Subject: Column and boom for submerged arc welding

We supply welding equipment to tank and vessel shops. They weld long seams on shells, and round seams while the shell turns on rollers. We need a column and boom manipulator that carries a single-wire submerged arc head, and expect to sell 40 a year. Our fitters install and repair them with ordinary tools.

Lift and boom travel are 3 m each. The boom's end carries 150 kg, with head, wire and flux included. The wire's tip must work from 0.6 to 3 m above the floor. Seams run at 200 to 1,200 mm/min along the boom, and the full lift may take three and a half minutes. One man swings the boom to any direction by hand and fixes it there. He must not be able to wind up the cables.

At the head the welder needs at least 150 mm of powered trim, both up and down and along the boom. The torch tilts 40 degrees either way along the boom and leans 10 degrees either way across it, also when tilted.

Crane hooks pass at 5.6 m. The foot must stay within a 750 mm circle on the concrete floor, where we set M16 anchors. There are 4 m free behind the column's axis. Our lorry crane lifts 1.5 t.

It runs on 400 V, 50 Hz, three-phase. The customer's power source gives 600 A and works with 0 to 10 V signals. Wire is 4 mm, in 25 kg coils on ISO 544 B450 baskets.

The boom must not fall if the power fails or something in the lift breaks. We want emergency stops at the column and at the head, and no stray welding current in the boom's steel. Expect flux dust and two shifts.

This is a middle-priced workshop machine; price counts, but so does a long life.

---

**What the boom's end does to everything behind it**

The worst case is the boom fully out. I estimate boom and reel at 305 kg, centred 1.77 m from the column's axis, and the head at 52 kg, 4.30 m out. The rated 150 kg sits on the boom's nose at 3.48 m. The rating includes the head, so counting both leaves a margin. The moment is (305 × 1.77 + 52 × 4.30 + 150 × 3.48) × 9.81 = 12.6 kN m. Rollers, column, slewing ring and anchors all see it.

**One long boom, not a telescope**

A telescopic boom would be short behind the column, but needs a second set of rails and rollers, and their play adds up at the torch. A single boom of 3,920 mm reaches 3.47 m behind the axis when it is in. There are 4 m free, so the simple boom wins. It is a 220 × 160 × 8 mm tube of S355, which the 12.6 kN m stresses to 36 MPa at most.

**Rollers on hardened vees**

The boom's rollers stand 704 mm apart, so the lower front roller takes 12.6 / 0.704 + 2.5 = 20.4 kN and the upper rear one 15.4 kN. Sliding pads would be cheaper, but at a friction of 0.15 they drag with 5.4 kN and would stick and slip at 200 mm/min. Grooved steel rollers, each on two taper bearings, run at about 0.02 and drag with 0.7 kN.

The load also hangs to one side of the rails, so one vee flank carries about 15.4 kN on a 12 mm line. With a contact radius of 57.6 mm that gives √(15,400 × 115,000 / (π × 57.6 × 12)) = 900 MPa. Soft C45 yields at a contact pressure of about 650 MPa, so the rails and the rollers' grooves are induction hardened to 55 HRC, 2.5 mm deep, and ground. The steel then yields at about 1,500 MPa in tension instead of 370, and in contact at 650 × 1,500 / 370 = 2,600 MPa. On the rails the hardening follows the last weld, because a seam afterwards would soften them. On the rollers it comes before the bearing seats are finished, so that these stay round. Each rail is one length, so no soft joint lies in the track.

The same roller serves the column, where the spacing of 770 mm gives 16.4 kN. Eccentric studs take out the play. The boom's studs bend most at the saddle's face: 20.4 kN × 42.5 mm on 30 mm diameter is 330 MPa, hence 42CrMo4, which yields at about 650 MPa; fatigue at the collar's sharp corner has still to be worked out. Four keepers hook round the column's rails in case a roller fails. The boom needs keepers too, which aren't in the model yet.

**Lifting without a counterweight**

Saddle, boom and head are estimated at 530 kg. Balancing them would add as much again and take a 1.2 t machine to 1.7 t, over the crane's limit. So the drive lifts everything: (530 + 150) × 9.81 = 6.7 kN, and 2 × 16.4 × 0.02 = 0.7 kN of roller drag, or 7.4 kN.

The drive is a 0.37 kW brake motor with a 600:1 double worm box, rated at 9.1 kN and 18 mm/s. That is 164 W at the chains, or 44% of the motor. At the same efficiency 0.25 kW would give only 6.1 kN. Two 12B-1 chains run over 25-tooth sprockets of 76 mm pitch radius. Each sprocket's key bears 3.7 kN × 76 / 17.5 = 16.1 kN on 46 × 3 mm, which is 116 MPa; C45 yields at 370. Threaded anchors share the load between the chains.

**When the lift breaks**

The worms and the spring brake hold the boom without power. The brake needs at most 6,700 × 0.076 / 600 = 0.85 N m; this size gives about 4. If both chains go slack, through a break or a free-running gearbox, a spring swings a pawl into a toothed strip on the column. It trips below about 700 N of chain pull, and a switch then blocks lowering. The teeth are 15 mm apart, which keeps the drop short.

I estimate the arrest at 65 kN, still to be tested. The pawl stands close to one of the shaft's two lugs, whose three M12 screws take 86% of it: 56,000 / (3 × 84.3) = 221 MPa of shear, with tension on top. So they are class 12.9. The shaft sees 56 kN × 33.5 mm on 30 mm diameter, or 710 MPa, too near the 750 or so at which it yields, so it must become thicker. What the jolt adds to the 12.6 kN m on studs, ring and anchors has to be worked out before the drop test. The lugs may bend, so the catch is inspected after every arrest. If one chain breaks, the other carries the boom with 7.4 of its 28.9 kN, and 233 MPa on its key, but no switch reports it. Chains and pawl also hang on the same shaft and lugs, so a break there is not caught.

**A stiff column that turns by hand**

The column is a 250 × 200 × 8 mm tube. Its bending stress is only about 26 MPa; stiffness matters more. At full height it leans by 12.6 kN m × 3.73 m / 17,600 kN m² (tube and rails) = 2.7 mrad, which lowers the torch by about 12 mm at 4.4 m. The height slide trims that. A heavier column would cost mass and money on every machine.

A four-point ball slewing ring takes the moment in 56 mm of height; a kingpost with two bearings would need a tall foot. The most loaded of the twelve M16 anchors on a 530 mm circle sees 4 × 12.6 / (12 × 0.53) = 7.9 kN. Four hand screws clamp the foot to the base.

A fixed stop would cost some of the full turn through its own width. Instead, a pin under the foot pushes a loose arm against one of two pins in the base. That allows 180 degrees each way and no more.

**Steady travel along the seam**

A module 3 rack on the boom's face toward the column meshes with a 20-tooth pinion. A 0.25 kW motor on an inverter drives it through the same size of worm box as the lift's, at 200:1. It offers 6.8 kN, or 204 N m at 30 mm, against about 1 kN needed. At 23 mm/s it reaches 1,380 mm/min. The slotted plate under the gearbox sets the mesh.

**A live head on an earthed boom**

Torch, feeder, wire and reel are live. A laminate disc, bushes and a sleeve part the feeder from its motor and the slides, and a laminate collar parts the torch from the flux shroud. A second barrier, a 10 mm laminate plate with bushed screws, stands between arm and boom. The reel turns on a plastic hub. The current goes through 150 mm² cable to a clamp on the contact tube, at 4 A/mm².

The feed motor gives 20 N m on a 40 mm roll, so up to 1,000 N at its rim at 4 m/min; the rolls' grip on the wire limits the real pull. The reel's core is 294 mm across and 104 mm wide, which takes the B450 basket.

**Trim, tilt and lean**

Two alike slides on 25 mm rods give 200 mm each. Their motors push with 1,450 N through a pinion of 13.5 mm radius, which is 19.6 N m. Head and flux together weigh about 630 N. A slotted strip locks the cross slide for round seams. The feeder tilts in a slit clamp, and the swivel plate leans it. When the tip tilts toward the hopper, the straightener comes down in front of the height slide, whose top is 237 mm above the axis of lean. With the feeder close to the slide, the straightener's back would be 102 mm ahead of that axis and leave only 6 degrees of lean. So the feeder stands 18 mm further out, on a swivel plate 186 mm wide. At 10 degrees the straightener then passes the slide's top at 120 / cos 10° - 237 × tan 10° = 80 mm, and the slide reaches 75 mm. This adds 630 N × 18 mm = 11 N m to the slides, or 0.1 kN on each rod. The hopper hangs on the clamp, so it stays upright when the torch tilts; it is slid up before a tilt away from it.

**Cables over two strokes**

One drag chain serves the lift and one the boom; the head's supply and welding cable then run inside the boom. The lift motor's cable climbs inside the column. Cabinet door and buttons carry 24 V only.

**Made from tube, plate and bar**

At 40 a year no mould or die pays. Structure is sawn tube and cut plate, welded; shafts, studs and rollers are turned; boxes are folded sheet. Bearings, gearmotors, chains, ring and switchgear are bought.

**Assembly and service**

The column goes onto its ring, then the saddle is lowered onto the rails from above. Lift drive and chains follow, then the boom is fed through its rollers, and last come cabinet and head. Rollers, chains and pinion can be adjusted with hand tools, and the ring is greased through the base. Pressed bearings and bushes would need a press on site, so spare rollers are stocked on their studs, and spare slide blocks whole, with these already in.

**Check against the brief**

- Travel 3 m, lift and boom: met, 3,000 mm each.
- 150 kg: met by calculation for boom, column, roller tracks and lift motor; open for fatigue of the boom's studs; slewing ring and floor anchors are to be confirmed for 12.6 kN m, and the lift's worm box for 560 N m.
- Tip height: met, 0.43 to 3.43 m.
- Seam speed: top met at 1,380 mm/min; steadiness and motor cooling at 200 are to be tested.
- Full lift: met, 167 s.
- Slewing: all directions met, with stops; hand force and the hold of the four clamps are to be tested.
- Trim: met, 200 mm each.
- Tilt: met, 45 degrees each way.
- Lean: met by calculation, 15 degrees each way upright and at least 10 at every tilt up to 40.
- Height: met, 5.05 m. Foot: met, 641 mm over the hand screws. Behind: met, 3.47 m.
- Mass: met, 1.2 t estimated.
- M16 anchors, supply, source signals and wire coil: met, by twelve 17.5 mm holes, 400 V switchgear, 0 to 10 V meters and knob, and the 294 mm core.
- Ordinary tools: met for installing, adjusting and changing bought parts, with pressed bearings and bushes changed as whole rollers and slide blocks; missed for a worn rail, which is welded on and ground in place.
- Cable heating at 600 A in the drag chains: missed for welding without a pause, as 150 mm² carries about 580 A in free air and less in a chain; a thicker cable has to be chosen, then tested.
- Fall protection: met for loss of power by brake and worms. For a break in chains or gearbox the catch is to be drop tested; missed for a break of the catch's own shaft or lugs, for a failed boom roller, and for reporting a single broken chain.
- Emergency stops: met, at cabinet, head and pendant.
- Stray current: two barriers at the head, but only the plastic hub at the reel and a ceramic eye at the post; insulation to be tested.
- Dust and two shifts: ball and roller bearings are sealed, but the lift chains, racks and slide rods run open; life to be tested.
- Price: not costed; parts and work are to be priced before release.

**What is to be done next**

The model that follows doesn't have these changes yet. All five hold up its release.

1. Give the pawl a thicker shaft and lugs of its own, so that it trips and holds when those of the chains break. Its trigger has to be worked out anew, and it takes room on the saddle.
2. Give each chain a slack switch that stops the lift. One taut chain holds the common shaft still, so each switch must feel its own chain; its place and the force that trips it have to be worked out.
3. Ask the buyer: may a worn rail be changed in a works? Screwed rails would avoid that, but need machined seats on column and boom.
4. Give the boom's rails keepers on the saddle, so that the boom stays in place if one of its rollers fails.
5. Choose a thicker welding cable that carries 600 A without a pause in the drag chains, with lugs, grommets and bends to suit.

design.py (build123d, millimetres) builds the pieces and their assembly, and ends with product, the parts list, where each made piece names the folder of its shop programs. Its other words: bodies: what moves as one, the first standing still; joins: how the copies of a body hold; joints: a tree, each at 0 in the pose drawn; stops: copies that meet at the end of a range; loops: pins that close a linkage; couples: gears, screws, belts and cables; followers: pushed along until they touch; springs: their two ends; cables: drawn only; order: each copy with the way it comes from, and how far; show: about six seconds of the product at work; stands: false if it is held, hung or bolted down; mounted: what a wall, door or bench holds; pushed: stays until it is moved on; yearly: how many are made in a year; spec: the ratings, loads, sizes and flows of such a product; turn: leaves its place by turning; drives: what moves each axis; tools: tool points with their payload; unit: two parts of one bought reducer or screw. Part 1 of 6:

FILE: design.py
"""Welding column and boom, 3 x 3 m, with a submerged arc head. x runs along the boom; the boom lies on the -y side of the column."""
import math
from functools import cache

from build123d import *


# Ways, and metric screws
RIGHT, LEFT, BACK, FRONT, UP, DOWN = (1, 0, 0), (-1, 0, 0), (0, 1, 0), (0, -1, 0), (0, 0, 1), (0, 0, -1)
ON, UNDER = (Align.CENTER, Align.CENTER, Align.MIN), (Align.CENTER, Align.CENTER, Align.MAX)
PITCH = {4: 0.7, 5: 0.8, 6: 1, 8: 1.25, 10: 1.5, 12: 1.75, 16: 2, 20: 2.5}
CORE = {4: 3.3, 5: 4.2, 6: 5, 8: 6.8, 10: 8.5, 12: 10.2, 16: 14}
CLEAR = {4: 4.5, 5: 5.5, 6: 6.6, 8: 9, 10: 11, 12: 13.5, 16: 17.5}
CAP_HEAD = {4: (7, 3), 5: (8.5, 4), 6: (10, 5), 8: (13, 6), 10: (16, 8), 12: (18, 10), 16: (24, 14)}  # ISO 4762: head, key
NUT = {8: (13, 6.8), 10: (16, 8.4), 12: (18, 10.8), 16: (24, 14.8), 20: (30, 18)}  # ISO 4032: across flats, height
SINK = 2.24  # ISO 10642: head over thread
FINE = 1.5  # pitch of glands, fittings and panel units

# Base and slewing ring
BASE_D, BASE_T, BASE_RING_H, BASE_RING_BORE = 600, 20, 50, 494
ANCHORS, ANCHOR_CIRCLE, ANCHOR_ROOM = 12, 530, 32  # twelve M16 socket screws into floor anchors
SLEW_OD, SLEW_RACE, SLEW_BORE, SLEW_H, SLEW_RING_H = 486, 414, 342, 56, 45
SLEW_SCREWS, SLEW_START, SLEW_OUTER_CIRCLE, SLEW_INNER_CIRCLE, SLEW_SINK, REGISTER = 24, 7.5, 460, 368, 13, 2
SLEW_Z = BASE_T - REGISTER
BASE_SEAT, FOOT_SEAT = (SLEW_RACE / 2 - 10, SLEW_OD / 2 + 0.1), (SLEW_BORE / 2 - 8, SLEW_RACE / 2 - 0.9)  # inner and outer radii of the two registers
FOOT_D, FOOT_T, FOOT_HOLE = 490, 25, 80
FOOT_Z = SLEW_Z + SLEW_H - REGISTER
GUSSET_L, GUSSET_H, GUSSET_T, GUSSET_AT = 110, 140, 12, 47
LUG_R, LUG_H, LUG_T, CLAMP_R, CLAMP_ANGLE, CLAMP_SCREW_L = 205, 60, 25, 289, 55, 100
NIPPLE_ANGLES, NIPPLE_THREAD, NIPPLE_WAY = (SLEW_START, SLEW_START + 90), 5.5, 25  # the race is greased through the base ring
KEY_WAY, KEY_WAY_SPOTS = 14, [(SLEW_OUTER_CIRCLE / 2, 0), (0, SLEW_OUTER_CIRCLE / 2)]  # slewing brings each base screw under these holes

# Slew stop: a pin under the foot pushes a loose arm against one of two pins in the base, so the column turns once round and no further
SLEW, SLEW_PIN_D, SLEW_PIN_L, SLEW_PIN_HOLE, SLEW_PIN_SUNK, SLEW_PIN_R, SLEW_STOP_R = 180, 40, 60, 40.2, 6, 130, 80
STOP_ARM_L, STOP_ARM_W, STOP_ARM_T, STOP_ARM_HUB, STOP_ARM_BORE = 145, 40, 25, 72, 40.5
STOP_ARM_SWING = math.degrees(math.asin((SLEW_PIN_D + STOP_ARM_W) / 2 / SLEW_PIN_R))
SLEW_STOP_ANGLE = math.radians(STOP_ARM_SWING) + math.asin((SLEW_PIN_D + STOP_ARM_W) / 2 / SLEW_STOP_R)
SLEW_PIN_SPOTS = [(0, 0)] + [(side * SLEW_STOP_R * math.sin(SLEW_STOP_ANGLE), -SLEW_STOP_R * math.cos(SLEW_STOP_ANGLE)) for side in (-1, 1)]

# Column
COLUMN_W, COLUMN_D, COLUMN_WALL, COLUMN_R, COLUMN_TOP = 250, 200, 8, 16, 4755
COLUMN_Z = FOOT_Z + FOOT_T
FACE_Y, SIDE_X = -COLUMN_D / 2, COLUMN_W / 2
HAND_HOLE, HAND_HOLE_ZS = 76, [1160 + 880 * k for k in range(4)]
WIRE_HOLE, WIRE_X, WIRE_ZS = 30, -40, (430, 4640)  # the lift motor's cable climbs inside, and hangs from a gland at the top
RAIL_W, RAIL_H, RAIL_TIP = 25, 40, 5  # a 90 degree vee with a flat tip, induction hardened and ground on the finished weldment
COLUMN_RAIL_L, COLUMN_RAIL_X = 4400, 95  # each rail is one length, so that no soft seam lies in the rollers' track
COLUMN_RAIL_Y, COLUMN_RAIL_Z = FACE_Y - RAIL_W / 2, COLUMN_TOP - COLUMN_RAIL_L
PEG_L, PEG_BAR, PEG_H, PEG_T, PEG_Y = 203, 25, 85, 20, 66
PEG_ZS = [1775 + 411 * k for k in (0, 2, 3, 4, 5, 6)]
TOP_W, TOP_FRONT, TOP_BACK, TOP_T, TOP_FLANGE_FRONT, PAD_W, HEAD_ROOM = 330, -135, 150, 20, 10, 136, 22
TOP_SCREWS = [(x, y) for x in (-146, 146) for y in (32, 130)]
LOCATING_D, LOCATING_L, TOP_PINS, NOSE_PINS = 6, 30, [(x, 81) for x in (-146, 146)], [(0, z) for z in (-75, 75)]
CHANNEL_W, CHANNEL_DEPTH, CHANNEL_Z, CHANNEL_L, TRAY_T = 130, 130, 545, 2040, 2.5
CHANNEL_SCREWS = [(y, CHANNEL_Z + 60 + 600 * k) for k in range(4) for y in (-45, 45)]

STROKE, OVERRUN = 3000, 20
LIFT_LOW, BOOM_IN = -475, -1440
LIFT_HIGH, BOOM_OUT = LIFT_LOW + STROKE, BOOM_IN + STROKE

# Saddle and guide rollers
BOOM_Z = 1300
SADDLE_T, SADDLE_BACK, SADDLE_W, SADDLE_H, SADDLE_TOP_W, SADDLE_SIDE_H, EAR_R = 25, -135, 740, 860, 360, 470, 44
SADDLE_FRONT = SADDLE_BACK - SADDLE_T
ROLLER_D, ROLLER_W, ROLLER_VEE_R, ROLLER_ROOT_R, ROLLER_WEB, ROLLER_WEB_BORE = 90, 40, 34, 36, 5, 45
BEARING_BORE, BEARING_OD, BEARING_T, CONE_W, CUP_W = 25, 52, 16.25, 15, 13  # taper roller bearing 30205
BEARING_ROLLERS, BEARING_ROLLER_D, CUP_ANGLE, ROLLER_LEAN, BEARING_APEX, APEX_TO_ROLLER = 16, 6.3, 13.856, 11.921, -82.886, 93.196  # from its data sheet
BEARING_SPAN, CUP_SEAT, CONE_SEAT = ROLLER_WEB + 2 * BEARING_T, BEARING_OD - 0.035, BEARING_BORE + 0.017  # P7 and m5
SEAL_T, SEAL_D = 0.3, 51.4  # a Nilos ring is clamped on the back of each cone, and its lip runs on the cup
BEARING_STACK = BEARING_SPAN + 2 * SEAL_T
ROLLER_STAND = RAIL_H + RAIL_TIP / 2 + ROLLER_VEE_R + 0.02  # from a rail's foot to its roller's axis
STUD_SEAT, STUD_THREAD, STUD_TAIL, ECCENTRIC, CAP_D, CAP_T, CAP_THREAD, STUD_WASHER_T, TOMMY_HOLE = 30, 20, 65, 1.5, 50, 5, 22, 4, 5
SHIM_T = 0.5  # picked at fitting, so that the cap just preloads the two bearings
COLUMN_ROLLER_X, COLUMN_ROLLER_Z, BOOM_ROLLER_X = COLUMN_RAIL_X + ROLLER_STAND, 385, 352
KEEPER_Z, KEEPER_T, KEEPER_PLAY = 272, 25, 2
COLUMN_ROLLER_SPOTS = [(x * COLUMN_ROLLER_X, z * COLUMN_ROLLER_Z) for z in (1, -1) for x in (-1, 1)]
KEEPER_SPOTS = [(x * COLUMN_ROLLER_X, z * KEEPER_Z) for z in (1, -1) for x in (-1, 1)]
CABLE_WAY, CABLE_WAY_X, CABLE_WAY_Z = 38, 335, -125
DUCT_L, DUCT_H, DUCT_D, DUCT_WALL = 480, 30, 20, 2  # keeps the cables off the boom
CLIP_D, CLIP_T, CLIP_W, CLIP_SCREW, CLIP_XS, CLIP_Z, SMALL_THREAD = 6, 1.2, 10, 10.5, (-200, -50), 150, 10

# Boom
BOOM_H, BOOM_D, BOOM_WALL, BOOM_R, BOOM_TAIL, BOOM_NOSE, BOOM_BACK = 220, 160, 8, 12, -2020, 1900, -190
BOOM_Y, BOOM_FRONT, BOOM_RAIL_Y = BOOM_BACK - BOOM_D / 2, BOOM_BACK - BOOM_D, BOOM_BACK - RAIL_W / 2
BOOM_RAIL_L = BOOM_NOSE - BOOM_TAIL
BOOM_ROLLER_Z = BOOM_H / 2 + ROLLER_STAND
BOOM_ROLLER_SPOTS = [(x * BOOM_ROLLER_X, z * BOOM_ROLLER_Z) for z in (1, -1) for x in (-1, 1)]
COLUMN_COLLAR, BOOM_COLLAR = COLUMN_RAIL_Y - SADDLE_BACK - BEARING_STACK / 2, SADDLE_FRONT - BOOM_RAIL_Y - BEARING_STACK / 2
BOOM_HOLE, BOOM_HOLE_X, TAIL_T, NOSE_T, NOSE_HOLE = 70, 54, 8, 16, 56
NOSE_SCREWS = [(y, z) for y in (-40, 40) for z in (-75, 75)]
TRAY_W, TRAY_SIDE, TRAY_FROM, TRAY_L, TRAY_Y = 134, 34, -1695, 1650, -422
TRAY_BRACKET_PITCH, TRAY_BRACKET_T = 728, 20

# Gearmotors: double worm boxes 050/090, in the main box's own coordinates (output along z, main worm along x)
GEAR_L, GEAR_FOOT, GEAR_TOP, GEAR_W, GEAR_HUB_L, GEAR_CENTRES, GEAR_BORE = 206, 103, 135, 130, 140, 90, 35
GEAR_SHAFT = GEAR_BORE - 0.03  # ground to slide in
GEAR_FEET, GEAR_FOOT_T, GEAR_FOOT_HOLE = [(x, z) for x in (-70, 70) for z in (-50, 50)], 13, 13
GEAR_FACE_CIRCLE, FIRST_X, FIRST_CENTRES, MOTOR_Z = 130, 176, 50, -80
MOTOR_AT = (FIRST_X, GEAR_CENTRES - FIRST_CENTRES, MOTOR_Z)
LIFT_MOTOR = dict(flange=160, body=145, length=250, shaft=14, box=110)  # IEC 71 B5 with a spring brake
BOOM_MOTOR = dict(LIFT_MOTOR, length=215)  # the same frame without a brake
MAIN_RATIO, LIFT_FIRST_RATIO, BOOM_FIRST_RATIO = 40, 15, 5
KEY_W, KEY_H, KEY_DEPTH, KEY_ROOM, LONG_KEY, SHORT_KEY = 10, 8, 5, 3.3, 100, 56  # DIN 6885 A for a 35 shaft

# Lift chains and fall catch. The chains' tails carry next to nothing, so a free-running shaft trips the catch as a break of both chains does
CHAIN_PITCH, CHAIN_ROLLER, CHAIN_PIN, CHAIN_EYE, CHAIN_ROW, CHAIN_X, CHAIN_Y = 19.05, 12.07, 5.72, 5.8, 9, 83, -188  # ISO 606 12B-1
SPROCKET_TEETH, SPROCKET_OD, SPROCKET_T, SPROCKET_HUB, SPROCKET_L = 25, 160, 11, 80, 60  # the hub covers the whole key
SPROCKET_R = CHAIN_PITCH / 2 / math.sin(math.pi / SPROCKET_TEETH)
SPROCKET_Y, SPROCKET_Z = CHAIN_Y + SPROCKET_R, COLUMN_TOP + 2 * TOP_T + GEAR_FOOT
SPROCKET_SHAFT_L, SPROCKET_KEY_X, SPACER_BORE = 280, CHAIN_X + (SPROCKET_L - SPROCKET_T) / 2, 35.5
WEIGHT_W, WEIGHT_H, WEIGHT_EYE, WEIGHT_Y, WEIGHT_Z = 60, 300, 9, SPROCKET_Y + SPROCKET_R, 4120  # 2 kg keep each tail on its sprocket
CLEVIS_PIN, CLEVIS_W, CLEVIS_END, CLEVIS_L, CLIP_GROOVE, CLIP_THICK = 16, 32, 19, 64, 12, 1.3  # DIN 71752 G 16 x 32
ANCHOR_L, ANCHOR_EYE, ANCHOR_SET, BLADE_T = 40, 22, 80, 15  # each anchor is screwed in or out, 1 mm a half turn, until both chains pull alike
CATCH_Y, CATCH_Z, CATCH_D, CATCH_JOURNAL, CATCH_HUB_R, CATCH_LEVER_T, CATCH_SWING = -152, 400, 30, 25, 24, 15, 6.3
CATCH_EYE, CATCH_SLOT_Z, CATCH_HEEL = CLEVIS_PIN + 0.1, -50, -62
CATCH_LUG_X, CATCH_LUG_T, CATCH_LUG_FOOT, CATCH_NOTCH, CATCH_SCREW_ZS, CATCH_POST_Z, CATCH_POST_Y = 104, 25, 30, 60, (294, 322, 350), 270, -196
CATCH_SCREWS = [(side * (CATCH_LUG_X + CATCH_LUG_T / 2), z) for side in (-1, 1) for z in CATCH_SCREW_ZS]  # class 12.9
CATCH_SPRING_D, CATCH_WIRE, CATCH_COILS, CATCH_STRETCH, CATCH_POST_D = 30, 4.5, 13, 35, 10  # trips under 700 N; a free-running drive leaves about 300
CATCH_HOOK, CATCH_POST_HEAD = (CATCH_POST_D + CATCH_WIRE) / 2, CATCH_POST_Y - 7
CATCH_SPRING_L = CATCH_Z - CATCH_POST_Z + 2 * CATCH_HOOK
PAWL_TIP = (37, -70)
SAFETY_PITCH, SAFETY_TEETH, SAFETY_H, SAFETY_ROOT, SAFETY_T = 15, 102, 12, 5, CATCH_LEVER_T  # beside the left rail
SAFETY_Z = BOOM_Z + CATCH_Z + PAWL_TIP[1] + 1.2 - 33 * SAFETY_PITCH

# Boom drive
MODULE, PINION_TEETH, PINION_X, RACK_W, RACK_H, RACK_TEETH, BACKLASH = 3, 20, 250, 25, 30, 327, 0.2
PINION_R, RACK_L = MODULE * PINION_TEETH / 2, RACK_TEETH * math.pi * MODULE
RACK_FROM = PINION_X - 170.5 * math.pi * MODULE
RACK_SCREW_XS, RACK_SCREW_Z = [RACK_L / 2 + 300 * k for k in range(-5, 6)], 17
RACK_SCREWS = [RACK_FROM + x for x in RACK_SCREW_XS]
ADJUSTER_W, ADJUSTER_T, PINION_WAY = 130, 12, 72
ADJUSTER_SCREWS = [(x, z) for x in (-40, 40) for z in (-120, 150)]
BOOM_GEAR_Y = SADDLE_BACK + ADJUSTER_T + GEAR_HUB_L / 2
PINION_FROM = BOOM_GEAR_Y - SADDLE_FRONT + 2

# Limit switches, strikers and end stops
SWITCH_L, SWITCH_W, SWITCH_T, SWITCH_REACH, SWITCH_PRESS, SWITCH_SCREWS = 50, 40, 16, 25, 3, [(-15, -12.5), (-15, 12.5)]
SWITCH_PLATE_T, SWITCH_PLATE_W, SWITCH_SLOTS = 6, 76, [(-SWITCH_L / 2, -29), (-SWITCH_L / 2, 29)]  # each switch is set 2.5 either way
SWITCH_CARRIER_SCREWS, SWITCH_CARRIER_HOLE = [(-10, 28), (-40, 28)], 11
STRIKER_L, STRIKER_H, STRIKER_T, STRIKER_RAMP, STRIKER_SCREW = 90, 20, 25, 20, 12
STRIKER_LEAD = 28  # a switch trips on the ramp, so far before the striker's middle
LIFT_SWITCH_X, LIFT_SWITCH_Z, SWITCH_MOUNT_H = SIDE_X + STRIKER_H - SWITCH_PRESS + SWITCH_REACH, 212, 50
BOOM_SWITCH_X, BOOM_STRIKER_Z = 330, -95
BOOM_SWITCH_Z = BOOM_STRIKER_Z + STRIKER_H - SWITCH_PRESS + SWITCH_REACH
SWITCH_CARRIER_SPOTS = [(side * (BOOM_SWITCH_X + y), BOOM_SWITCH_Z - x) for side in (-1, 1) for x, y in SWITCH_CARRIER_SCREWS]
BOOM_STRIKER_XS = (-BOOM_SWITCH_X - BOOM_OUT - STRIKER_LEAD, BOOM_SWITCH_X - BOOM_IN + STRIKER_LEAD)
BOOM_STRIKER_SCREWS = [x + side * STRIKER_SCREW for x in BOOM_STRIKER_XS for side in (-1, 1)]
LIFT_STRIKER_Y, LIFT_STRIKER_ZS = -84, (BOOM_Z - LIFT_SWITCH_Z + LIFT_LOW - STRIKER_LEAD, BOOM_Z + LIFT_SWITCH_Z + LIFT_HIGH + STRIKER_LEAD)
STOP_W, STOP_L, STOP_H, STOP_SCREW, BUFFER_AT, BUFFER_D, BUFFER_H = 40, 45, 60, 11, 45, 30, 20
LOW_STOP_X, HIGH_STOP_Y, STOP_LUG_X, STOP_LUG_Z, STOP_LUG_T = 88, -50, 150, 295, 20
HIGH_STOP_Z = BOOM_Z + STOP_LUG_Z + STOP_LUG_T + LIFT_HIGH + OVERRUN + BUFFER_H
BOOM_STOP_X = SADDLE_W / 2 + OVERRUN + BUFFER_H
JUNCTION_AT, JUNCTION_SIZE = (-280, -30), (80, 80, 45)
SLACK_PRESS = 2.5  # the tail of the catch's post holds a fifth switch in, and lets it go when the catch trips
SLACK_SWITCH_Z = CATCH_Z - CATCH_POST_D / 2 - SWITCH_REACH + SLACK_PRESS

# Drag chains: the first pin, the links before, in and after the loop, and the heading of the first run
LINK_PITCH, LINK_H, LINK_W, LINK_PLATE, LINK_PIN, LINK_TURN = 70, 66, 120, 10, 16, 22.5
END_L, END_FOOT, END_FOOT_T, END_SCREWS = 95, 37, 7, [(70, -30), (70, 30)]
LOOP, HALF_STEP_TURN = round(180 / LINK_TURN), 22.94  # half-way between two pitches the loop is a little tighter
LOOP_SPAN = LINK_PITCH / math.tan(math.radians(LINK_TURN / 2))
STAND_DEPTH, STAND_L, SMALL_WALL = 80, 60, 6
LIFT_DRAG = dict(start=(-SIDE_X - TRAY_T - STAND_DEPTH - END_FOOT, 0, 2474), before=23, after=8, heading=90)
BOOM_DRAG = dict(start=(-163, TRAY_Y, 1216), before=18, after=12, heading=180)
TRAY_Z = BOOM_DRAG["start"][2] - END_FOOT - TRAY_T
TRAY_BRACKET_XS = [BOOM_DRAG["start"][0] + END_SCREWS[0][0] - TRAY_BRACKET_PITCH * k for k in range(3)]  # the first one holds the chain's end
BRIDGE_T, BRIDGE_R, BRIDGE_RIGHT, BRIDGE_FRONT, BRIDGE_FOOT_T = 6, 8, -410, -495, 12
BRIDGE_X, BRIDGE_Z = LIFT_DRAG["start"][0] - LOOP_SPAN + END_FOOT, BOOM_DRAG["start"][2] + LOOP_SPAN - END_FOOT
BRIDGE_SCREWS = [(-345, 50), (-345, 110)]

# Cabinet
CABINET_W, CABINET_D, CABINET_H, CABINET_Y, CABINET_Z, SHEET, LIP = 500, 250, 650, 110, 385, 2, 25
CABINET_SCREWS = [(x, z) for x in (-100, 200) for z in (520, 980)]
GEAR_PLATE_T, GEAR_SPACER, BUNDLE_HOLE, BUNDLE_AT, DOOR_GAP, GASKET_W, GASKET_T = 4, 20, 60, (-175, 900), 3.5, 10, 5
WELDING_D, CONTROL_D, LIFT_CABLE_D, MOTOR_D, SIGNAL_D, WIRE_D, EARTH_D = 23, 14, 12, 9, 8, 5, 4
BUNDLE = {"motor": (-8, 14, MOTOR_D), "switches": (12, 12, SIGNAL_D), "welding": (8, -10, WELDING_D), "head": (-13, -6, CONTROL_D), "earth": (22, 0, EARTH_D)}  # each cable's way through the seal
BUNDLE_BEND = 75  # the radius to which the welding cable, and what runs with it, is laid
GEAR_PLATE_Y, DOOR_Y = CABINET_Y + SHEET + GEAR_SPACER + GEAR_PLATE_T, CABINET_Y + CABINET_D + DOOR_GAP
ISOLATOR_AT, UNIT_BACK, COUPLING_DEPTH = (-92, 590), 45, 12
SWITCHGEAR = {  # width, height, depth, and where each stands on the plate
    "Breaker": ((54, 85, 75), [(-88, 900)]), "Motor protector": ((45, 90, 75), [(-35, 900)]), "Contactor": ((45, 80, 85), [(13 + 48 * k, 900) for k in range(4)]), "Safety relay": ((23, 100, 110), [(195, 900)]),
    "Inverter": ((80, 160, 130), [(160, 730)]), "Transformer": ((100, 90, 90), [(45, 730)]), "Power supply": ((50, 125, 115), [(-60, 730)]), "Terminal strip": ((220, 45, 45), [(50, 580)]),
    "Isolator": ((45, 68, 60), [ISOLATOR_AT])}
UNIT_FOOT = 4
PANEL_HOLE, GLAND_HOLE, METER_HOLE, CLINCH_HOLE = 22.3, 20.3, 68, 5.4  # IEC 60947-5-1 panel units; M20 glands; IEC 61554 meters of 72; M4 clinch nuts
DOOR_UNITS = {"Power lamp": [(-25, 930)], "Push button": [(25, 930), (-25, 860), (25, 860)], "Stop button": [(0, 770)], "Isolator handle": [ISOLATOR_AT]}
LOCK_AT, HINGE_AT, HINGE_ZS = (-200, 710), (CABINET_W / 2 + 8, DOOR_Y + 7), (485, 935)
CABINET_GLANDS, WELDING_SOCKET = [(-130, 200), (190, 200), (50, 200)], (-190, 200)  # mains, pendant and the welder's control lead
SOCKET_D, SOCKET_KEY, SOCKET_PALM, SOCKET_SCREW_Z, PLUG_AT = 32, 4, 16, -42, (267, 475)
PENDANT_W, PENDANT_H, PENDANT_D, PENDANT_EYE, HOOK_BAR, HOOK_T, HOOK_GAP = 70, 300, 50, 28, 8, 4, 46
HANK_TURNS, HANK_R, HANK_TOP, HANK_LOW = 5, 90, 1000, 420  # the pendant's 8 m of lead hang on a second hook

# Post, reel and control box
POST_X, POST_W, POST_D, POST_WALL, POST_Z, POST_L = 1855, 80, 40, 6, 1190, 670
POST_SCREWS, POST_KEY_WAY = [(x, z) for x in (-20, 20) for z in (-80, 80)], 15
REEL_D, REEL_RIM, REEL_CORE, REEL_W, REEL_T, REEL_SPOKES, REEL_Y, REEL_Z = 430, 20, 294, 104, 3, 6, -228, 1765  # takes the ISO 544 basket B450: bore 300 +/-5, width 100 +/-3
REEL_HUB, REEL_HUB_L, REEL_SPIGOT, RUNG_D, RUNG_THREAD, SPINDLE_D, SPINDLE_JOURNAL, SPINDLE_HOLE = 80, REEL_W + 12, 50, 12, 12, 36, 25, 20
HUB_CIRCLE, HUB_THREAD = 66, 16
EYE_D, EYE_BORE, EYE_STEM, EYE_SPACER, EYE_ARM_T, EYE_ARM_W, EYE_X, EYE_ARM_Z = 18, 8, 30, 10, 8, 30, 2130, 1812  # an eye in the reel's plane leads the wire past the box
BOX_X, BOX_W, BOX_D, BOX_H, BOX_Z, BOX_LIP = 1900, 340, 158, 265, 1610, 20
BOX_Y = BOOM_FRONT - POST_D
BOX_SCREWS = [(POST_X + x, z) for x in (-20, 20) for z in (1650, 1835)]
PANEL_SCREWS = [(x * (BOX_W / 2 - 13), z * (BOX_H / 2 - 20)) for x in (-1, 1) for z in (-1, 1)]
METERS = [(-48, 58), (52, 58)]
PANEL_UNITS = {"Knob": [(-12, -38), (62, -38)], "Selector": [(-122, 58), (124, 58), (124, -38)], "Weld button": [(-72, -38)], "Head stop button": [(-122, -38)]}
FEED_DRIVER_SIZE, FEED_DRIVER_AT, BOX_GLANDS, BOX_INLETS = (110, 130, 50), (1965, 1785), [(30, -30), (75, -90), (120, -90)], [(2035 - 35 * k, 1640) for k in range(3)]  # two glands are spare and plugged

# Nose box, arm and the two slides (a slide runs along its own x; its gearmotor stands on +z)
NOSE_BOX_L, NOSE_BOX_H, NOSE_BOX_WALL, INSULATOR_T, ARM_FLANGE, ARM_FLANGE_T = 180, 200, 8, 10, 130, 15
ARM_Y, ARM_W, ARM_WALL, ARM_SEAT_T, BUSH_D, BUSH_BORE, BUSH_FLANGE_T = -285, 100, 5, 15, 18, 12.5, 4
ARM_SCREWS = [(y, z) for y in (-32, 32) for z in (-32, 32)]
NOSE_ACCESS, ARM_ACCESS, NOSE_CLIP = 20, 27, (106, 17)
ARM_BUSH = (BUSH_BORE, BUSH_D, NOSE_BOX_WALL + INSULATOR_T - 1, 26, BUSH_FLANGE_T)  # bore, hole, length, flange and its thickness
NOSE_BOX_X = BOOM_NOSE + NOSE_T
ARM_X = NOSE_BOX_X + NOSE_BOX_L + INSULATOR_T + ARM_FLANGE_T
BLOCK_L, BLOCK_W, BLOCK_T, ROD_D, ROD_AT, ROD_L, SLIDE_END_T, SLIDE_STROKE = 130, 150, 70, 25, 52, 340, 20, 200
SLIDE_BUSH_OD, SLIDE_BUSH_L, SLIDE_END_LOW, SLIDE_END_HIGH, SLIDE_END_TAP = 28, 20, 25, 40, 30
SLIDE_MODULE, SLIDE_TEETH, SLIDE_RACK, SLIDE_RACK_GAPS, SLIDE_FACE, SLIDE_SET_SCREW_Z = 1.5, 18, 16, 52, 18, 17
SLIDE_SHAFT, SLIDE_HUB, SLIDE_HUB_TOP, RACK_WAY, PINION_ROOM, PINION_ROOM_DEPTH, ROD_THREAD = 12, 22, 24, 24, 34, 47, 26
SLIDE_KEY, SLIDE_KEY_ROOM = 4, 7.8  # DIN 6885 for a 12 shaft
PINION_BUSH_BORE, PINION_BUSH_OD, PINION_BUSH_L, PINION_JOURNAL, PINION_END = 20, 23, 15, 19.96, -27  # the pinion's far end runs in the block
BUSH_LEAD_IN, ROD_SINK, ROD_SINK_DEPTH = 0.5, 20, 12.5  # the rods float into line before their screws are tightened
STRIP_W, STRIP_T, STRIP_L, STRIP_AT, STRIP_SHIM, LOCK_X, LOCK_THREAD, LOCK_NECK = 24, 3, 270, 13, 0.3, 40, 9, 34  # a slotted strip locks the cross slide for a circular seam; its knob stands loose
SLIDE_PINION_R = SLIDE_MODULE * SLIDE_TEETH / 2
SLIDE_RACK_AT = SLIDE_PINION_R - SLIDE_MODULE + SLIDE_RACK / 2
SLIDE_MOTOR_SCREWS, SLIDE_GEAR_H = [(x, y) for x in (-27, 27) for y in (-27, 27)], 60
BLOCK_BACK_SCREWS, BLOCK_SIDE_SCREWS = [(x, y) for x in (-45, 45) for y in (-62, 62)], [(x, z) for x in (-28, 28) for z in (-26, 26)]
CROSS_X, CROSS_Y, HEIGHT_X = 2275, ARM_Y - ARM_W / 2 - ARM_SEAT_T - BLOCK_T / 2, 2650
HEIGHT_Y = CROSS_Y + SLIDE_END_LOW - BLOCK_W / 2
CROSS_SET, HEIGHT_SET = 14 * math.pi * SLIDE_MODULE, 10 * math.pi * SLIDE_MODULE  # how far each frame stands off its middle
CARRIER_T, CARRIER_SCREWS = 12, [(x * SLIDE_END_TAP, y * (ROD_L + SLIDE_END_T) / 2) for x in (-1, 1) for y in (-1, 1)]
LEAD, SWIVEL_T, SWIVEL_R, SWIVEL_PIN = 15, 12, 55, 10  # the torch's second angle
SWIVEL_SCREWS, SWIVEL_PIN_SEAT, SWIVEL_PIN_HOLE = [(0, -SWIVEL_R), (0, SWIVEL_R)], SWIVEL_PIN - 0.03, SWIVEL_PIN + 0.04
CROSS_RANGE, HEIGHT_RANGE = [35 - SLIDE_STROKE, 35], [55 - SLIDE_STROKE, 55]

# Feeder, torch and hopper: x to the right and y up from the tilt axis, z forward from the feeder plate's back
TILT_X, TILT, TILT_CLAMP_T, TILT_PIN_R, FEED_NECK, FEED_FLANGE_T, FEED_CIRCLE = 2856, 45, 25, 70, 80, 12, 98
TILT_BORE, TILT_SLIT, TILT_LUG_TOP, TILT_PIN_HOLE, TILT_SCREW_AT = FEED_NECK + 0.04, 6, 85, 7.97, (25, 72, TILT_CLAMP_T / 2)
FEED_DISC_T, FEED_SINK, FEED_SINK_DEPTH, TILT_PIN_L, TILT_SLEEVE_D, TILT_SLEEVE_BORE = 8, 20, 10, 50, 14, 8.1  # disc, bushes and sleeve part the live feeder from its motor and the slides
FEED_BUSH = (8.2, 12, 12, 19, 2.5)
FEEDER_OUT = 18  # so that the tilted straightener passes the height slide at 10 degrees of lean
FEEDER_Y, FEEDER_T = HEIGHT_Y - BLOCK_W / 2 - FEED_FLANGE_T - FEEDER_OUT, 15
FEED_ROLL_D, FEED_ROLL_W, FEED_SHAFT, WIRE_Z, IDLER_D, IDLER_W, IDLER_SPACER, LEVER_T = 40, 16, 16, 44, 30, 9, 4, 20
WIRE_X_AT = -FEED_ROLL_D / 2
WELDING_WIRE, FEED_VEE, FEED_VEE_DEPTH, ROLL_VEE_DEPTH, OVERBEND = 4, 40, 3, 2, 1
WIRE_TO_ROLL = IDLER_D / 2 - ROLL_VEE_DEPTH + WELDING_WIRE / math.sqrt(2)
PRESS_PIVOT, PRESS_ROLL, PRESS_SCREW_Y, PRESS_SEAT_X, PRESS_SPRING_L = (-50, -42), (WIRE_X_AT - IDLER_D / 2, 0), 37.5, -54, 40
PIVOT_HOLE, PIVOT_L, PRESS_SPRING_D, PRESS_WIRE, FEED_KEY, FEED_KEY_ROOM = 10.02, 25, 17, 2.8, 5, 10.3
INLET_T, HOLDER_Y, GUIDE_WHEEL_D = 40, -82.5, 70
INLET_SCREWS, HOLDER_SCREWS = [(0, PRESS_SCREW_Y), (12, PRESS_SCREW_Y)], [(WIRE_X_AT - 28, HOLDER_Y), (WIRE_X_AT + 28, HOLDER_Y)]
STRAIGHTENER_SCREWS, STRAIGHTENER_ROLLS, GUIDE_WHEEL_AT = [(-32, 85), (15, 85)], [(WIRE_X_AT - WIRE_TO_ROLL, y) for y in (150, 230)], (-165, 288)
SETTING_ROLL, SETTING_SLOT = (WIRE_X_AT + WIRE_TO_ROLL - OVERBEND, 190), 16
STRAIGHTENER_EDGE, FEEDER_EYE = 35, (-265, 320)
TORCH_D, TORCH_BORE, TORCH_TOP, TORCH_L, TIP_L, CURRENT_Y, POINTER_Y = 32, 8, -58, 295, 45, -200, -165
TORCH_HOLE, TIP_THREAD, TIP_BORE, TIP_FLATS = TORCH_D + 0.1, 16, 4.3, 17
CURRENT_SIZE, CURRENT_BORE, CURRENT_SLIT, CURRENT_SCREW_X = ((-42, 46), (-22.5, 22.5), (-15, 15)), TORCH_D + 0.03, 3, -29
SPOUT_D, SPOUT_WALL, SPOUT_L, SPOUT_X, SPOUT_HOLE, SPOUT_ANGLE = 20, 2, 60, 22, 20.2, 30  # from the torch's axis
SHROUD_D, SHROUD_BORE, SHROUD_TOP, SHROUD_L, SHROUD_COLLAR, SHROUD_SPIGOT, SHROUD_INLET = 54, 48, -240, 150, 25, 16, 78
POINTER_D, POINTER_L, POINTER_DROP, POINTER_R, POINTER_HOLE, POINTER_SCREW, LUG_AXIS = 8, 160, 125, 16, 8.1, (-42, -10), 14.5
HOPPER_AT, HOPPER_W, HOPPER_D, HOPPER_H, HOPPER_FLOOR, HOPPER_KNEE, HOPPER_T = (245, -45), 205, 157, 388, 36, 145, 1.5
HOPPER_WALL_T, HOPPER_BRACKET_T, HOPPER_BOSS_D, HOPPER_BOSS_H, FLUX_THREAD = 3, 10, 36, 15, 24
# The hopper stays upright when the torch tilts. For a tilt away from it, it is slid up and forward in a slanted slot, the spout is turned to the front and the hose is cut to suit:
# at 45 degrees hose and spout still fall at 38 degrees
HOPPER_SLOT_AT, HOPPER_SLANT, HOPPER_RISE, HOPPER_PITCH, HOPPER_ARM = (25, -60), 24, 270, 45, (-35, 5)
HOPPER_BRACKET_X = HOPPER_AT[0] - HOPPER_WALL_T - 2 * HOPPER_BRACKET_T


def at(x, y, z, up=UP, ahead=None):
    """A place whose own z points up, and whose own x points ahead."""
    return Location(Plane(origin=(x, y, z), z_dir=up, x_dir=ahead or (BACK if up[0] else RIGHT)))


def circle_of(diameter, count, start=0):
    return [(diameter / 2 * math.cos(a), diameter / 2 * math.sin(a)) for a in (math.radians(start + 360 * k / count) for k in range(count))]


def block(x, y, z, mode=Mode.ADD):
    """A box between the given pairs of coordinates."""
    with Locations((x[0], y[0], z[0])):
        Box(x[1] - x[0], y[1] - y[0], z[1] - z[0], align=Align.MIN, mode=mode)


def bored(d, depth, places):
    with Locations(*places):
        Cylinder(d / 2, depth, align=UNDER, mode=Mode.SUBTRACT)


def drilled(d, depth, places):
    """Blind holes that end in the drill's point."""
    with Locations(*places):
        Cylinder(d / 2, depth, align=UNDER, mode=Mode.SUBTRACT)
        with Locations((0, 0, -depth)):
            Cone(0, d / 2, 0.3 * d, align=UNDER, mode=Mode.SUBTRACT)


def tapped(d, depth, places):
    """Blind threads, drilled three pitches deeper."""
    bored(d, depth, places)
    drilled(CORE[d], depth + 3 * PITCH[d], places)


def sunk(d, depth, places):
    """Clearance holes for countersunk screws."""
    bored(CLEAR[d], depth, places)
    with Locations(*places):
        Cone(d / 2, SINK * d / 2, (SINK - 1) * d / 2, align=UNDER, mode=Mode.SUBTRACT)


def on_face(points, z):
    return [(x, y, z) for x, y in points]


def hollow_section(w, h, wall, r):
    with BuildSketch() as section:
        RectangleRounded(w, h, r)
        RectangleRounded(w - 2 * wall, h - 2 * wall, r - wall, mode=Mode.SUBTRACT)
    return section.sketch


def folded_section(points, t, r):
    """Sheet of thickness t to the left of a line that turns left at each corner, with the inside radius r."""
    line = [Vector(p) for p in points]
    sides = [(b - a).normalized().rotate(Axis.Z, 90) for a, b in zip(line, line[1:])]
    inner = [p + (m + n) * (t / (1 + m.dot(n))) for p, m, n in zip(line, [sides[0], *sides], [*sides, sides[-1]])]
    with BuildSketch() as section:
        Polygon(*[(p.X, p.Y) for p in line + inner[::-1]], align=None)
        for corners, radius in ((line[1:-1], r + t), (inner[1:-1], r)):
            fillet([section.vertices().sort_by_distance(p)[0] for p in corners], radius)
    return section.sketch


def half_section(points):
    """(radius, z) corners of a turned piece, ready to revolve about z."""
    with BuildSketch(Plane.XZ) as section:
        Polygon(*points, align=None)
    return section.sketch


def tooth_gap(module, teeth):
    """One gap of a 20 degree involute wheel that has a tooth on +x."""
    pitch, slope = module * teeth / 2, math.radians(20)
    base, root, tip = pitch * math.cos(slope), pitch - 1.25 * module, pitch + 1.25 * module
    involute = lambda r: math.tan(math.acos(base / r)) - math.acos(base / r)
    half = lambda r: (math.pi * module / 2 + BACKLASH) / 2 / pitch - involute(pitch) + involute(max(r, base))
    point = lambda r, side: (r * math.cos(math.pi / teeth + side * half(r)), r * math.sin(math.pi / teeth + side * half(r)))
    with BuildSketch() as gap:
        with BuildLine():
            for side in (-1, 1):
                Line(point(root, side), point(base, side))
                Spline(*[point(base + (tip - base) * (k / 5) ** 1.5, side) for k in range(6)])
            Line(point(root, -1), point(root, 1))
            Line(point(tip, -1), point(tip, 1))
        make_face()
        fillet(gap.vertices().sort_by_distance((0, 0, 0))[:2], 0.5 * module)
    return gap.sketch


def rack_section(module, gaps, length, height):
    """A 20 degree rack about its middle; its pitch line is the x axis, and its teeth point to +y."""
    pitch = math.pi * module
    flank = [(pitch / 4 + y * math.tan(math.radians(20)), y) for y in (module, -1.25 * module)]
    gap = flank + [(-x, y) for x, y in flank[::-1]]
    teeth = [(((gaps - 1) / 2 - k) * pitch + x, y) for k in range(gaps) for x, y in gap]
    with BuildSketch() as section:
        Polygon((-length / 2, module - height), (length / 2, module - height), (length / 2, module), *teeth, (-length / 2, module), align=None)
    return section.sketch


# ---- Base and column

def make_base_plate():
    with BuildPart() as plate:
        Cylinder(BASE_D / 2, BASE_T, align=ON)
        with BuildSketch(Plane.XY.offset(BASE_T)):  # register and seat of the slewing ring
            Circle(BASE_SEAT[1])
            Circle(BASE_SEAT[0], mode=Mode.SUBTRACT)
        extrude(amount=-REGISTER, mode=Mode.SUBTRACT)
        bored(SLEW_PIN_HOLE, BASE_T, on_face(SLEW_PIN_SPOTS, BASE_T))
        bored(12, BASE_T, on_face(circle_of(SLEW_OUTER_CIRCLE, SLEW_SCREWS), BASE_T))
        bored(CLEAR[16], BASE_T, on_face(circle_of(ANCHOR_CIRCLE, ANCHORS, 15), BASE_T))
    return plate.part


def nipple_seats(r, z):
    return [Rot(0, 0, angle) * at(r, 0, z, RIGHT) for angle in NIPPLE_ANGLES]


def make_base_ring():
    with BuildPart() as ring:
        with BuildSketch():
            Circle(BASE_D / 2)
            Circle(BASE_RING_BORE / 2, mode=Mode.SUBTRACT)
        extrude(amount=BASE_RING_H)
        bored(ANCHOR_ROOM, BASE_RING_H, on_face(circle_of(ANCHOR_CIRCLE, ANCHORS, 15), BASE_RING_H))
        bored(NIPPLE_WAY, (BASE_D - BASE_RING_BORE) / 2 + 1, nipple_seats(BASE_D / 2, SLEW_Z + SLEW_H / 2 - BASE_T))
    return ring.part


def make_slewing_outer_ring():
    with BuildPart() as ring:
        revolve(half_section([(SLEW_RACE / 2 + 1, 0), (SLEW_OD / 2 - 1, 0), (SLEW_OD / 2, 1), (SLEW_OD / 2, SLEW_RING_H), (SLEW_RACE / 2 + 1, SLEW_RING_H)]), Axis.Z)
        with Locations((0, 0, SLEW_H / 2)):
            Torus(SLEW_RACE / 2, 10.05, mode=Mode.SUBTRACT)
        places = on_face(circle_of(SLEW_OUTER_CIRCLE, SLEW_SCREWS), SLEW_RING_H)
        bored(CLEAR[12], SLEW_RING_H, places)
        bored(20, SLEW_SINK, places)
        bored(8, NIPPLE_THREAD + 2, nipple_seats(SLEW_OD / 2, SLEW_H / 2))
        bored(3, (SLEW_OD - SLEW_RACE) / 2, nipple_seats(SLEW_OD / 2, SLEW_H / 2))
    return ring.part


def make_slewing_inner_ring():
    with BuildPart() as ring:
        low = SLEW_H - SLEW_RING_H
        revolve(half_section([(SLEW_BORE / 2, low), (SLEW_RACE / 2 - 1, low), (SLEW_RACE / 2 - 1, SLEW_H - 1), (SLEW_RACE / 2 - 2, SLEW_H), (SLEW_BORE / 2, SLEW_H)]), Axis.Z)
        with Locations((0, 0, SLEW_H / 2)):
            Torus(SLEW_RACE / 2, 10)
        bored(12, SLEW_RING_H, on_face(circle_of(SLEW_INNER_CIRCLE, SLEW_SCREWS, SLEW_START), SLEW_H))
    return ring.part


def make_foot_plate():
    with BuildPart() as plate:
        Cylinder(FOOT_D / 2, FOOT_T, align=ON)
        with BuildSketch():  # register and seat of the inner ring
            Circle(FOOT_SEAT[1])
            Circle(FOOT_SEAT[0], mode=Mode.SUBTRACT)
        extrude(amount=REGISTER, mode=Mode.SUBTRACT)
        Hole(FOOT_HOLE / 2)
        bored(CLEAR[12], FOOT_T, on_face(circle_of(SLEW_INNER_CIRCLE, SLEW_SCREWS, SLEW_START), FOOT_T))
        bored(KEY_WAY, FOOT_T, on_face(KEY_WAY_SPOTS, FOOT_T))
        bored(SLEW_PIN_HOLE, FOOT_T, [(0, SLEW_PIN_R, FOOT_T)])
    return plate.part


@cache
def make_grease_nipple():
    with BuildPart() as nipple:
        Cylinder(4, NIPPLE_THREAD, align=UNDER)
        with BuildSketch():
            RegularPolygon(4.5, 6, major_radius=False)
        extrude(amount=3)
        revolve(half_section([(0, 3), (3, 3), (2.45, 4.4), (2.45, 5.8), (3.25, 6.8), (3.25, 7.9), (1.6, 10.5), (0, 10.5)]), Axis.Z)
        Hole(1)
    return nipple.part


@cache
def make_slew_pin():
    """Plug-welded from the far side of its plate."""
    with BuildPart() as pin:
        Cylinder(SLEW_PIN_D / 2, SLEW_PIN_L, align=ON)
    return pin.part


def make_stop_arm():
    with BuildPart() as arm:
        with BuildSketch():
            Circle(STOP_ARM_HUB / 2)
            with Locations((0, -STOP_ARM_L / 2)):
                Rectangle(STOP_ARM_W, STOP_ARM_L)
            Circle(STOP_ARM_BORE / 2, mode=Mode.SUBTRACT)
        extrude(amount=STOP_ARM_T)
    return arm.part


@cache
def make_gusset():
    with BuildPart() as gusset:
        with BuildSketch():
            Polygon((12, 0), (GUSSET_L, 0), (GUSSET_L, 12), (10, GUSSET_H), (0, GUSSET_H), (0, 12), align=None)
        extrude(amount=GUSSET_T)
    return gusset.part


def make_clamp_lug():
    reach = CLAMP_R - LUG_R
    with BuildPart() as lug:
        with BuildSketch():
            Polygon((0, 0), (32, 0), (32, LUG_H - 24), (reach + 18, LUG_H - 24), (reach + 18, LUG_H), (16, LUG_H), (0, LUG_H - 16), align=None)
            fillet(corner(32, LUG_H - 24), 10)
        extrude(amount=LUG_T)
        bored(16, 24, [at(reach, LUG_H, LUG_T / 2, BACK)])
    return lug.part


def corner(x, y):
    """The corner of the open sketch that lies at x, y."""
    return vertices().sort_by_distance((x, y, 0))[0]


@cache
def make_hand_screw(d, length, knob, neck=0):
    neck = neck or 0.6 * d
    with BuildPart() as screw:
        with BuildSketch(Plane.XY.offset(neck)):
            Circle(knob / 2)
            with PolarLocations(0.62 * knob, 6):
                Circle(0.2 * knob, mode=Mode.SUBTRACT)
        extrude(amount=0.28 * knob)
        Cylinder(d, neck, align=ON)
        revolve(half_section([(0, -length), (0.35 * d, -length), (d / 2, 0.15 * d - length), (d / 2, 0), (0, 0)]), Axis.Z)
    return screw.part


def make_column():
    """Its own z counts from the floor's level."""
    with BuildPart() as column:
        extrude(Pos(0, 0, COLUMN_Z) * hollow_section(COLUMN_W, COLUMN_D, COLUMN_WALL, COLUMN_R), COLUMN_TOP - COLUMN_Z)
        bored(HAND_HOLE, COLUMN_WALL, [at(0, FACE_Y, z, FRONT) for z in HAND_HOLE_ZS])
        for d, z in zip((WIRE_HOLE, 20), WIRE_ZS):
            bored(d, COLUMN_WALL, [at(WIRE_X, -FACE_Y, z, BACK)])
        bored(6, COLUMN_WALL, [at(-SIDE_X, y, z, LEFT) for y, z in CHANNEL_SCREWS] + [EARTHS[0], SITE_EARTH])
        bored(8, COLUMN_WALL, [stop * screw for stop in COLUMN_STOPS for screw in stop_screws(0)])
    return column.part


def make_rail(length):
    with BuildPart() as rail:
        with BuildSketch(Plane.YZ):
            shoulder = RAIL_H - (RAIL_W - RAIL_TIP) / 2
            Polygon((-RAIL_W / 2, 0), (RAIL_W / 2, 0), (RAIL_W / 2, shoulder), (RAIL_TIP / 2, RAIL_H), (-RAIL_TIP / 2, RAIL_H), (-RAIL_W / 2, shoulder), align=None)
        extrude(amount=length)
    return rail.part


def make_column_rail():
    return make_rail(COLUMN_RAIL_L)


def make_boom_rail():
    return make_rail(BOOM_RAIL_L)


@cache
def make_safety_rack():
    with BuildPart() as rack:
        with BuildSketch():
            tooth = [(SAFETY_ROOT, 0), (SAFETY_H, SAFETY_PITCH - 2), (SAFETY_H, SAFETY_PITCH)]
            Polygon((0, 0), *[(x, y + k * SAFETY_PITCH) for k in range(SAFETY_TEETH) for x, y in tooth], (0, SAFETY_TEETH * SAFETY_PITCH), align=None)
        extrude(amount=SAFETY_T)
    return rack.part


@cache
def make_peg():
    with BuildPart() as peg:
        with BuildSketch():
            Polygon((-12, 0), (0, -12), (0, PEG_BAR + 12), (-12, PEG_BAR), (PEG_BAR - PEG_L, PEG_BAR), (PEG_BAR - PEG_L, PEG_H), (-PEG_L, PEG_H), (-PEG_L, 0), align=None)
            fillet(vertices().filter_by(lambda v: v.X < 0), 4)
        extrude(amount=PEG_T)
    return peg.part


def make_top_flange():
    with BuildPart() as flange:
        with BuildSketch():
            with Locations((0, (TOP_FLANGE_FRONT + TOP_BACK) / 2)):
                RectangleRounded(TOP_W, TOP_BACK - TOP_FLANGE_FRONT, 6)
            RectangleRounded(COLUMN_W + 0.4, COLUMN_D, COLUMN_R, mode=Mode.SUBTRACT)
        extrude(amount=TOP_T)
        bored(12, TOP_T, on_face(TOP_SCREWS, TOP_T))
        bored(LOCATING_D, TOP_T, on_face(TOP_PINS, TOP_T))
    return flange.part


def make_top_plate():
    with BuildPart() as plate:
        with BuildSketch():
            with Locations((0, (TOP_FRONT + TOP_BACK) / 2)):
                RectangleRounded(TOP_W, TOP_BACK - TOP_FRONT, 6)
            with Locations((-CHAIN_X, WEIGHT_Y), (CHAIN_X, WEIGHT_Y)):  # the chains' tails go down inside the column
                RectangleRounded(30, 40, 6, mode=Mode.SUBTRACT)
        extrude(amount=TOP_T)
        bored(CLEAR[12], TOP_T, on_face(TOP_SCREWS, TOP_T))
        bored(CLEAR[LOCATING_D], TOP_T, on_face(TOP_PINS, TOP_T))
        bored(HEAD_ROOM, TOP_T, [(z, SPROCKET_Y + x, TOP_T) for x, z in GEAR_FEET if x > 0])  # room for the gearbox's rear screws
    return plate.part

def make_gearbox_pad():
    with BuildPart() as pad:
        with BuildSketch():
            RectangleRounded(PAD_W, GEAR_L, 6)
        extrude(amount=TOP_T)
        bored(CLEAR[12], TOP_T, [(z, x, TOP_T) for x, z in GEAR_FEET])
    return pad.part


def make_cable_channel():
    with BuildPart() as channel:
        half = CHANNEL_W / 2
        extrude(folded_section([(-CHANNEL_DEPTH, -half), (0, -half), (0, half), (-CHANNEL_DEPTH, half)], TRAY_T, TRAY_T), CHANNEL_L)
        bored(7, TRAY_T, [at(0, y, z - CHANNEL_Z, RIGHT) for y, z in CHANNEL_SCREWS])  # ISO 273 coarse
        bored(BUNDLE_HOLE, TRAY_T, [at(BUNDLE_AT[0] + SIDE_X, half, BUNDLE_AT[1] - CHANNEL_Z, BACK)])
    return channel.part


def make_chain_stand():
    with BuildPart() as stand:
        extrude(hollow_section(STAND_DEPTH, LINK_W, SMALL_WALL, 2 * SMALL_WALL), STAND_L, dir=UP)
        bored(6, SMALL_WALL, [at(-STAND_DEPTH / 2, y, STAND_L / 2, LEFT) for _, y in END_SCREWS])
    return stand.part


def make_striker():
    with BuildPart() as striker:
        with BuildSketch():
            half = STRIKER_L / 2
            Polygon((-half, 0), (half, 0), (half, STRIKER_H / 2), (half - STRIKER_RAMP, STRIKER_H), (STRIKER_RAMP - half, STRIKER_H), (-half, STRIKER_H / 2), align=None)
        extrude(amount=STRIKER_T)
    return striker.part


def make_boom_striker():
    with BuildPart() as striker:
        add(make_striker())
        sunk(6, STRIKER_T, [(x, STRIKER_H / 2, STRIKER_T) for x in (-STRIKER_SCREW, STRIKER_SCREW)])
    return striker.part


def stop_screws(z):
    return [Pos(-STOP_L / 2, y, z) for y in (-STOP_SCREW, STOP_SCREW)]


@cache
def make_stop_block():
    """Its buffer points along +x."""
    with BuildPart() as stop:
        block((-STOP_L, 0), (-STOP_W / 2, STOP_W / 2), (0, STOP_H))
        bored(CLEAR[8], STOP_H, stop_screws(STOP_H))
        tapped(8, 14, [at(0, 0, BUFFER_AT, RIGHT)])
    return stop.part


@cache
def make_buffer():
    with BuildPart() as buffer:
        Cylinder(BUFFER_D / 2, BUFFER_H, align=ON)
        fillet(buffer.edges().sort_by(Axis.Z)[-1], 3)
        Cylinder(4, 12, align=UNDER)
    return buffer.part


# ---- Gearmotors and the lift

def make_gearbox_case(motor):
    first_y = GEAR_CENTRES - FIRST_CENTRES
    with BuildPart() as case:
        with BuildSketch():
            with Locations((0, (GEAR_TOP - GEAR_FOOT) / 2)):
                RectangleRounded(GEAR_L, GEAR_TOP + GEAR_FOOT, 10)
        extrude(amount=GEAR_W / 2, both=True)
        for side in (-1, 1):  # cooling recesses between the ribs
            with Locations(*[(side * GEAR_L / 2, y, 0) for y in (-60, -20, 20)]):
                Box(12, 30, GEAR_W - 36, mode=Mode.SUBTRACT)
            with Locations(*[(x, 106, side * GEAR_W / 2) for x in (-60, 0, 60)]):
                Box(50, 34, 16, mode=Mode.SUBTRACT)
        Cylinder(80, GEAR_HUB_L)
        with Locations(at(-GEAR_L / 2, GEAR_CENTRES, 0, LEFT)):
            Cylinder(34, 4, align=ON)  # the worm's end cover
        with Locations(at(GEAR_L / 2, GEAR_CENTRES, 0, RIGHT)):
            Cylinder(45, FIRST_X - GEAR_L / 2, align=ON)
        with BuildSketch(Plane.YZ.offset(FIRST_X)):  # the first box
            with Locations((GEAR_CENTRES - 12, 0)):
                RectangleRounded(144, 120, 8)
        extrude(amount=44, both=True)
        with Locations((FIRST_X, first_y, MOTOR_Z)):
            Cylinder(34, 24, align=ON)
            Cylinder(motor["flange"] / 2, 9, align=ON)
        with Locations(at(0, GEAR_TOP, 0, BACK)):
            Cylinder(9, 10, align=ON)  # breather
        Cylinder(78, 50, mode=Mode.SUBTRACT)  # the rooms of wheels and worms
        Hole(27.55)
        with Locations(at(0, GEAR_CENTRES, 0, RIGHT)):
            Cylinder(24, 130, mode=Mode.SUBTRACT)
        bored(30.1, 306, [at(FIRST_X + 36, GEAR_CENTRES, 0, RIGHT)])
        with Locations(at(FIRST_X, GEAR_CENTRES, 0, RIGHT)):
            Cylinder(42, 32, mode=Mode.SUBTRACT)
        with Locations((FIRST_X, first_y, 0)):
            Cylinder(17, 70, mode=Mode.SUBTRACT)
        bored(20.1, 52 - MOTOR_Z, [(FIRST_X, first_y, 52)])
        with Locations(*[(math.copysign(GEAR_L / 2, x), GEAR_FOOT_T - GEAR_FOOT + 15, math.copysign(GEAR_W / 2, z)) for x, z in GEAR_FEET]):
            Box(110, 30, 72, mode=Mode.SUBTRACT)  # rooms for the nuts over its feet, and for their spanner
        bored(GEAR_FOOT_HOLE, GEAR_FOOT_T, [at(x, -GEAR_FOOT, z, FRONT) for x, z in GEAR_FEET])
        bored(10, 20, on_face(circle_of(GEAR_FACE_CIRCLE, 4, 45), GEAR_HUB_L / 2))
    return case.part


@cache
def make_gearbox_wheel():
    with BuildPart() as wheel:
        Cylinder(27.5, GEAR_HUB_L)
        Cylinder(GEAR_CENTRES - 19.2, 49.8)
        Hole(GEAR_BORE / 2)
        block((0, GEAR_BORE / 2 + KEY_ROOM), (-KEY_W / 2, KEY_W / 2), (-GEAR_HUB_L / 2, GEAR_HUB_L / 2), Mode.SUBTRACT)
    return wheel.part


@cache
def make_gearbox_worm():
    """The main worm with the first stage's wheel on its end."""
    with BuildPart() as worm:
        with Locations((0, 0, FIRST_X + 35.9)):
            Cylinder(15, 305.8, align=UNDER)
        Cylinder(19, 90)
        with Locations((0, 0, FIRST_X)):
            Cylinder(FIRST_CENTRES - 13.2, 24)
    return worm.part


def make_motor_stator(flange, body, length, shaft, box):
    front, back = -0.25 * body, 0.55 * body - length
    with BuildPart() as stator:
        with BuildSketch(Plane.XY.offset(front)):
            Circle(0.45 * body)
            with PolarLocations(0.46 * body, 24):
                Rectangle(0.08 * body, 3)
        extrude(amount=back - front)
        Cylinder(0.4 * body, -front, align=UNDER)
        Cylinder(flange / 2, 10, align=UNDER)
        with BuildSketch(Plane.XY.offset(-10)):  # the flange's bolts
            with PolarLocations(flange / 2 - 11, 4, 45):
                RegularPolygon(7, 6)
        extrude(amount=-6)
        block((-38, 38), (-box, -0.4 * body), (back + 2, back + 78))  # terminal box
        bored(0.5 * body + 0.8, front - back - 10, [(0, 0, front)])  # air gap
        Hole(shaft / 2 + 0.05)
    return stator.part


def make_motor_cowl(flange, body, length, shaft, box):
    with BuildPart() as cowl:
        with Locations((0, 0, -length)):
            Cylinder(body / 2, 0.55 * body, align=ON)
        fillet(cowl.edges().group_by(Axis.Z)[0], 12)
        bored(0.88 * body, 0.55 * body - 3, [(0, 0, 0.55 * body - length)])
        with BuildSketch(Plane.XY.offset(-length)):  # air grille
            with PolarLocations(0.24 * body, 12):
                SlotOverall(0.24 * body, 6)
        extrude(amount=3, mode=Mode.SUBTRACT)
    return cowl.part


def make_motor_rotor(flange, body, length, shaft, box):
    """Rotor and fan, with the first stage's worm on the shaft."""
    front, back = -0.25 * body, 0.55 * body - length
    with BuildPart() as rotor:
        Cylinder(shaft / 2, length - 10, align=UNDER)
        with Locations((0, 0, front - 0.2)):
            Cylinder(0.25 * body, front - back - 10.4, align=UNDER)
        with Locations((0, 0, 22 - length)):
            with PolarLocations(0.2 * body, 6):
                Box(0.38 * body, 3, 22)
        with Locations((0, 0, 0.2)):
            Cylinder(10, 50 - MOTOR_Z, align=ON)
        Cylinder(shaft / 2, 1, align=ON)
        with Locations((0, 0, -MOTOR_Z)):
            Cylinder(13, 50)
    return rotor.part


def make_motor_brake():
    with BuildPart() as brake:
        Cylinder(43, 28, align=UNDER)  # coil and springs
        with Locations((0, 0, -28)):
            Cylinder(38, 8, align=UNDER)  # armature and lining
        Hole(LIFT_MOTOR["shaft"] / 2 + 0.05)
    return brake.part


def key_seat(z):
    """The floor of a DIN 6885 seat on the +x side of a gearbox shaft."""
    return at(GEAR_BORE / 2 - KEY_DEPTH, 0, z, RIGHT, UP)


def keyway(z, length):
    with Locations(key_seat(z)):
        add(make_key(length), mode=Mode.SUBTRACT)


def make_key(length):
    with BuildPart() as key:
        with BuildSketch():
            SlotOverall(length, KEY_W)
        extrude(amount=KEY_H)
    return key.part


def make_sprocket_shaft():
    with BuildPart() as shaft:
        Cylinder(GEAR_SHAFT / 2, SPROCKET_SHAFT_L)
        chamfer(shaft.edges().filter_by(GeomType.CIRCLE), 1)
        keyway(0, LONG_KEY)
        for side in (-1, 1):
            keyway(side * SPROCKET_KEY_X, SHORT_KEY)
    return shaft.part
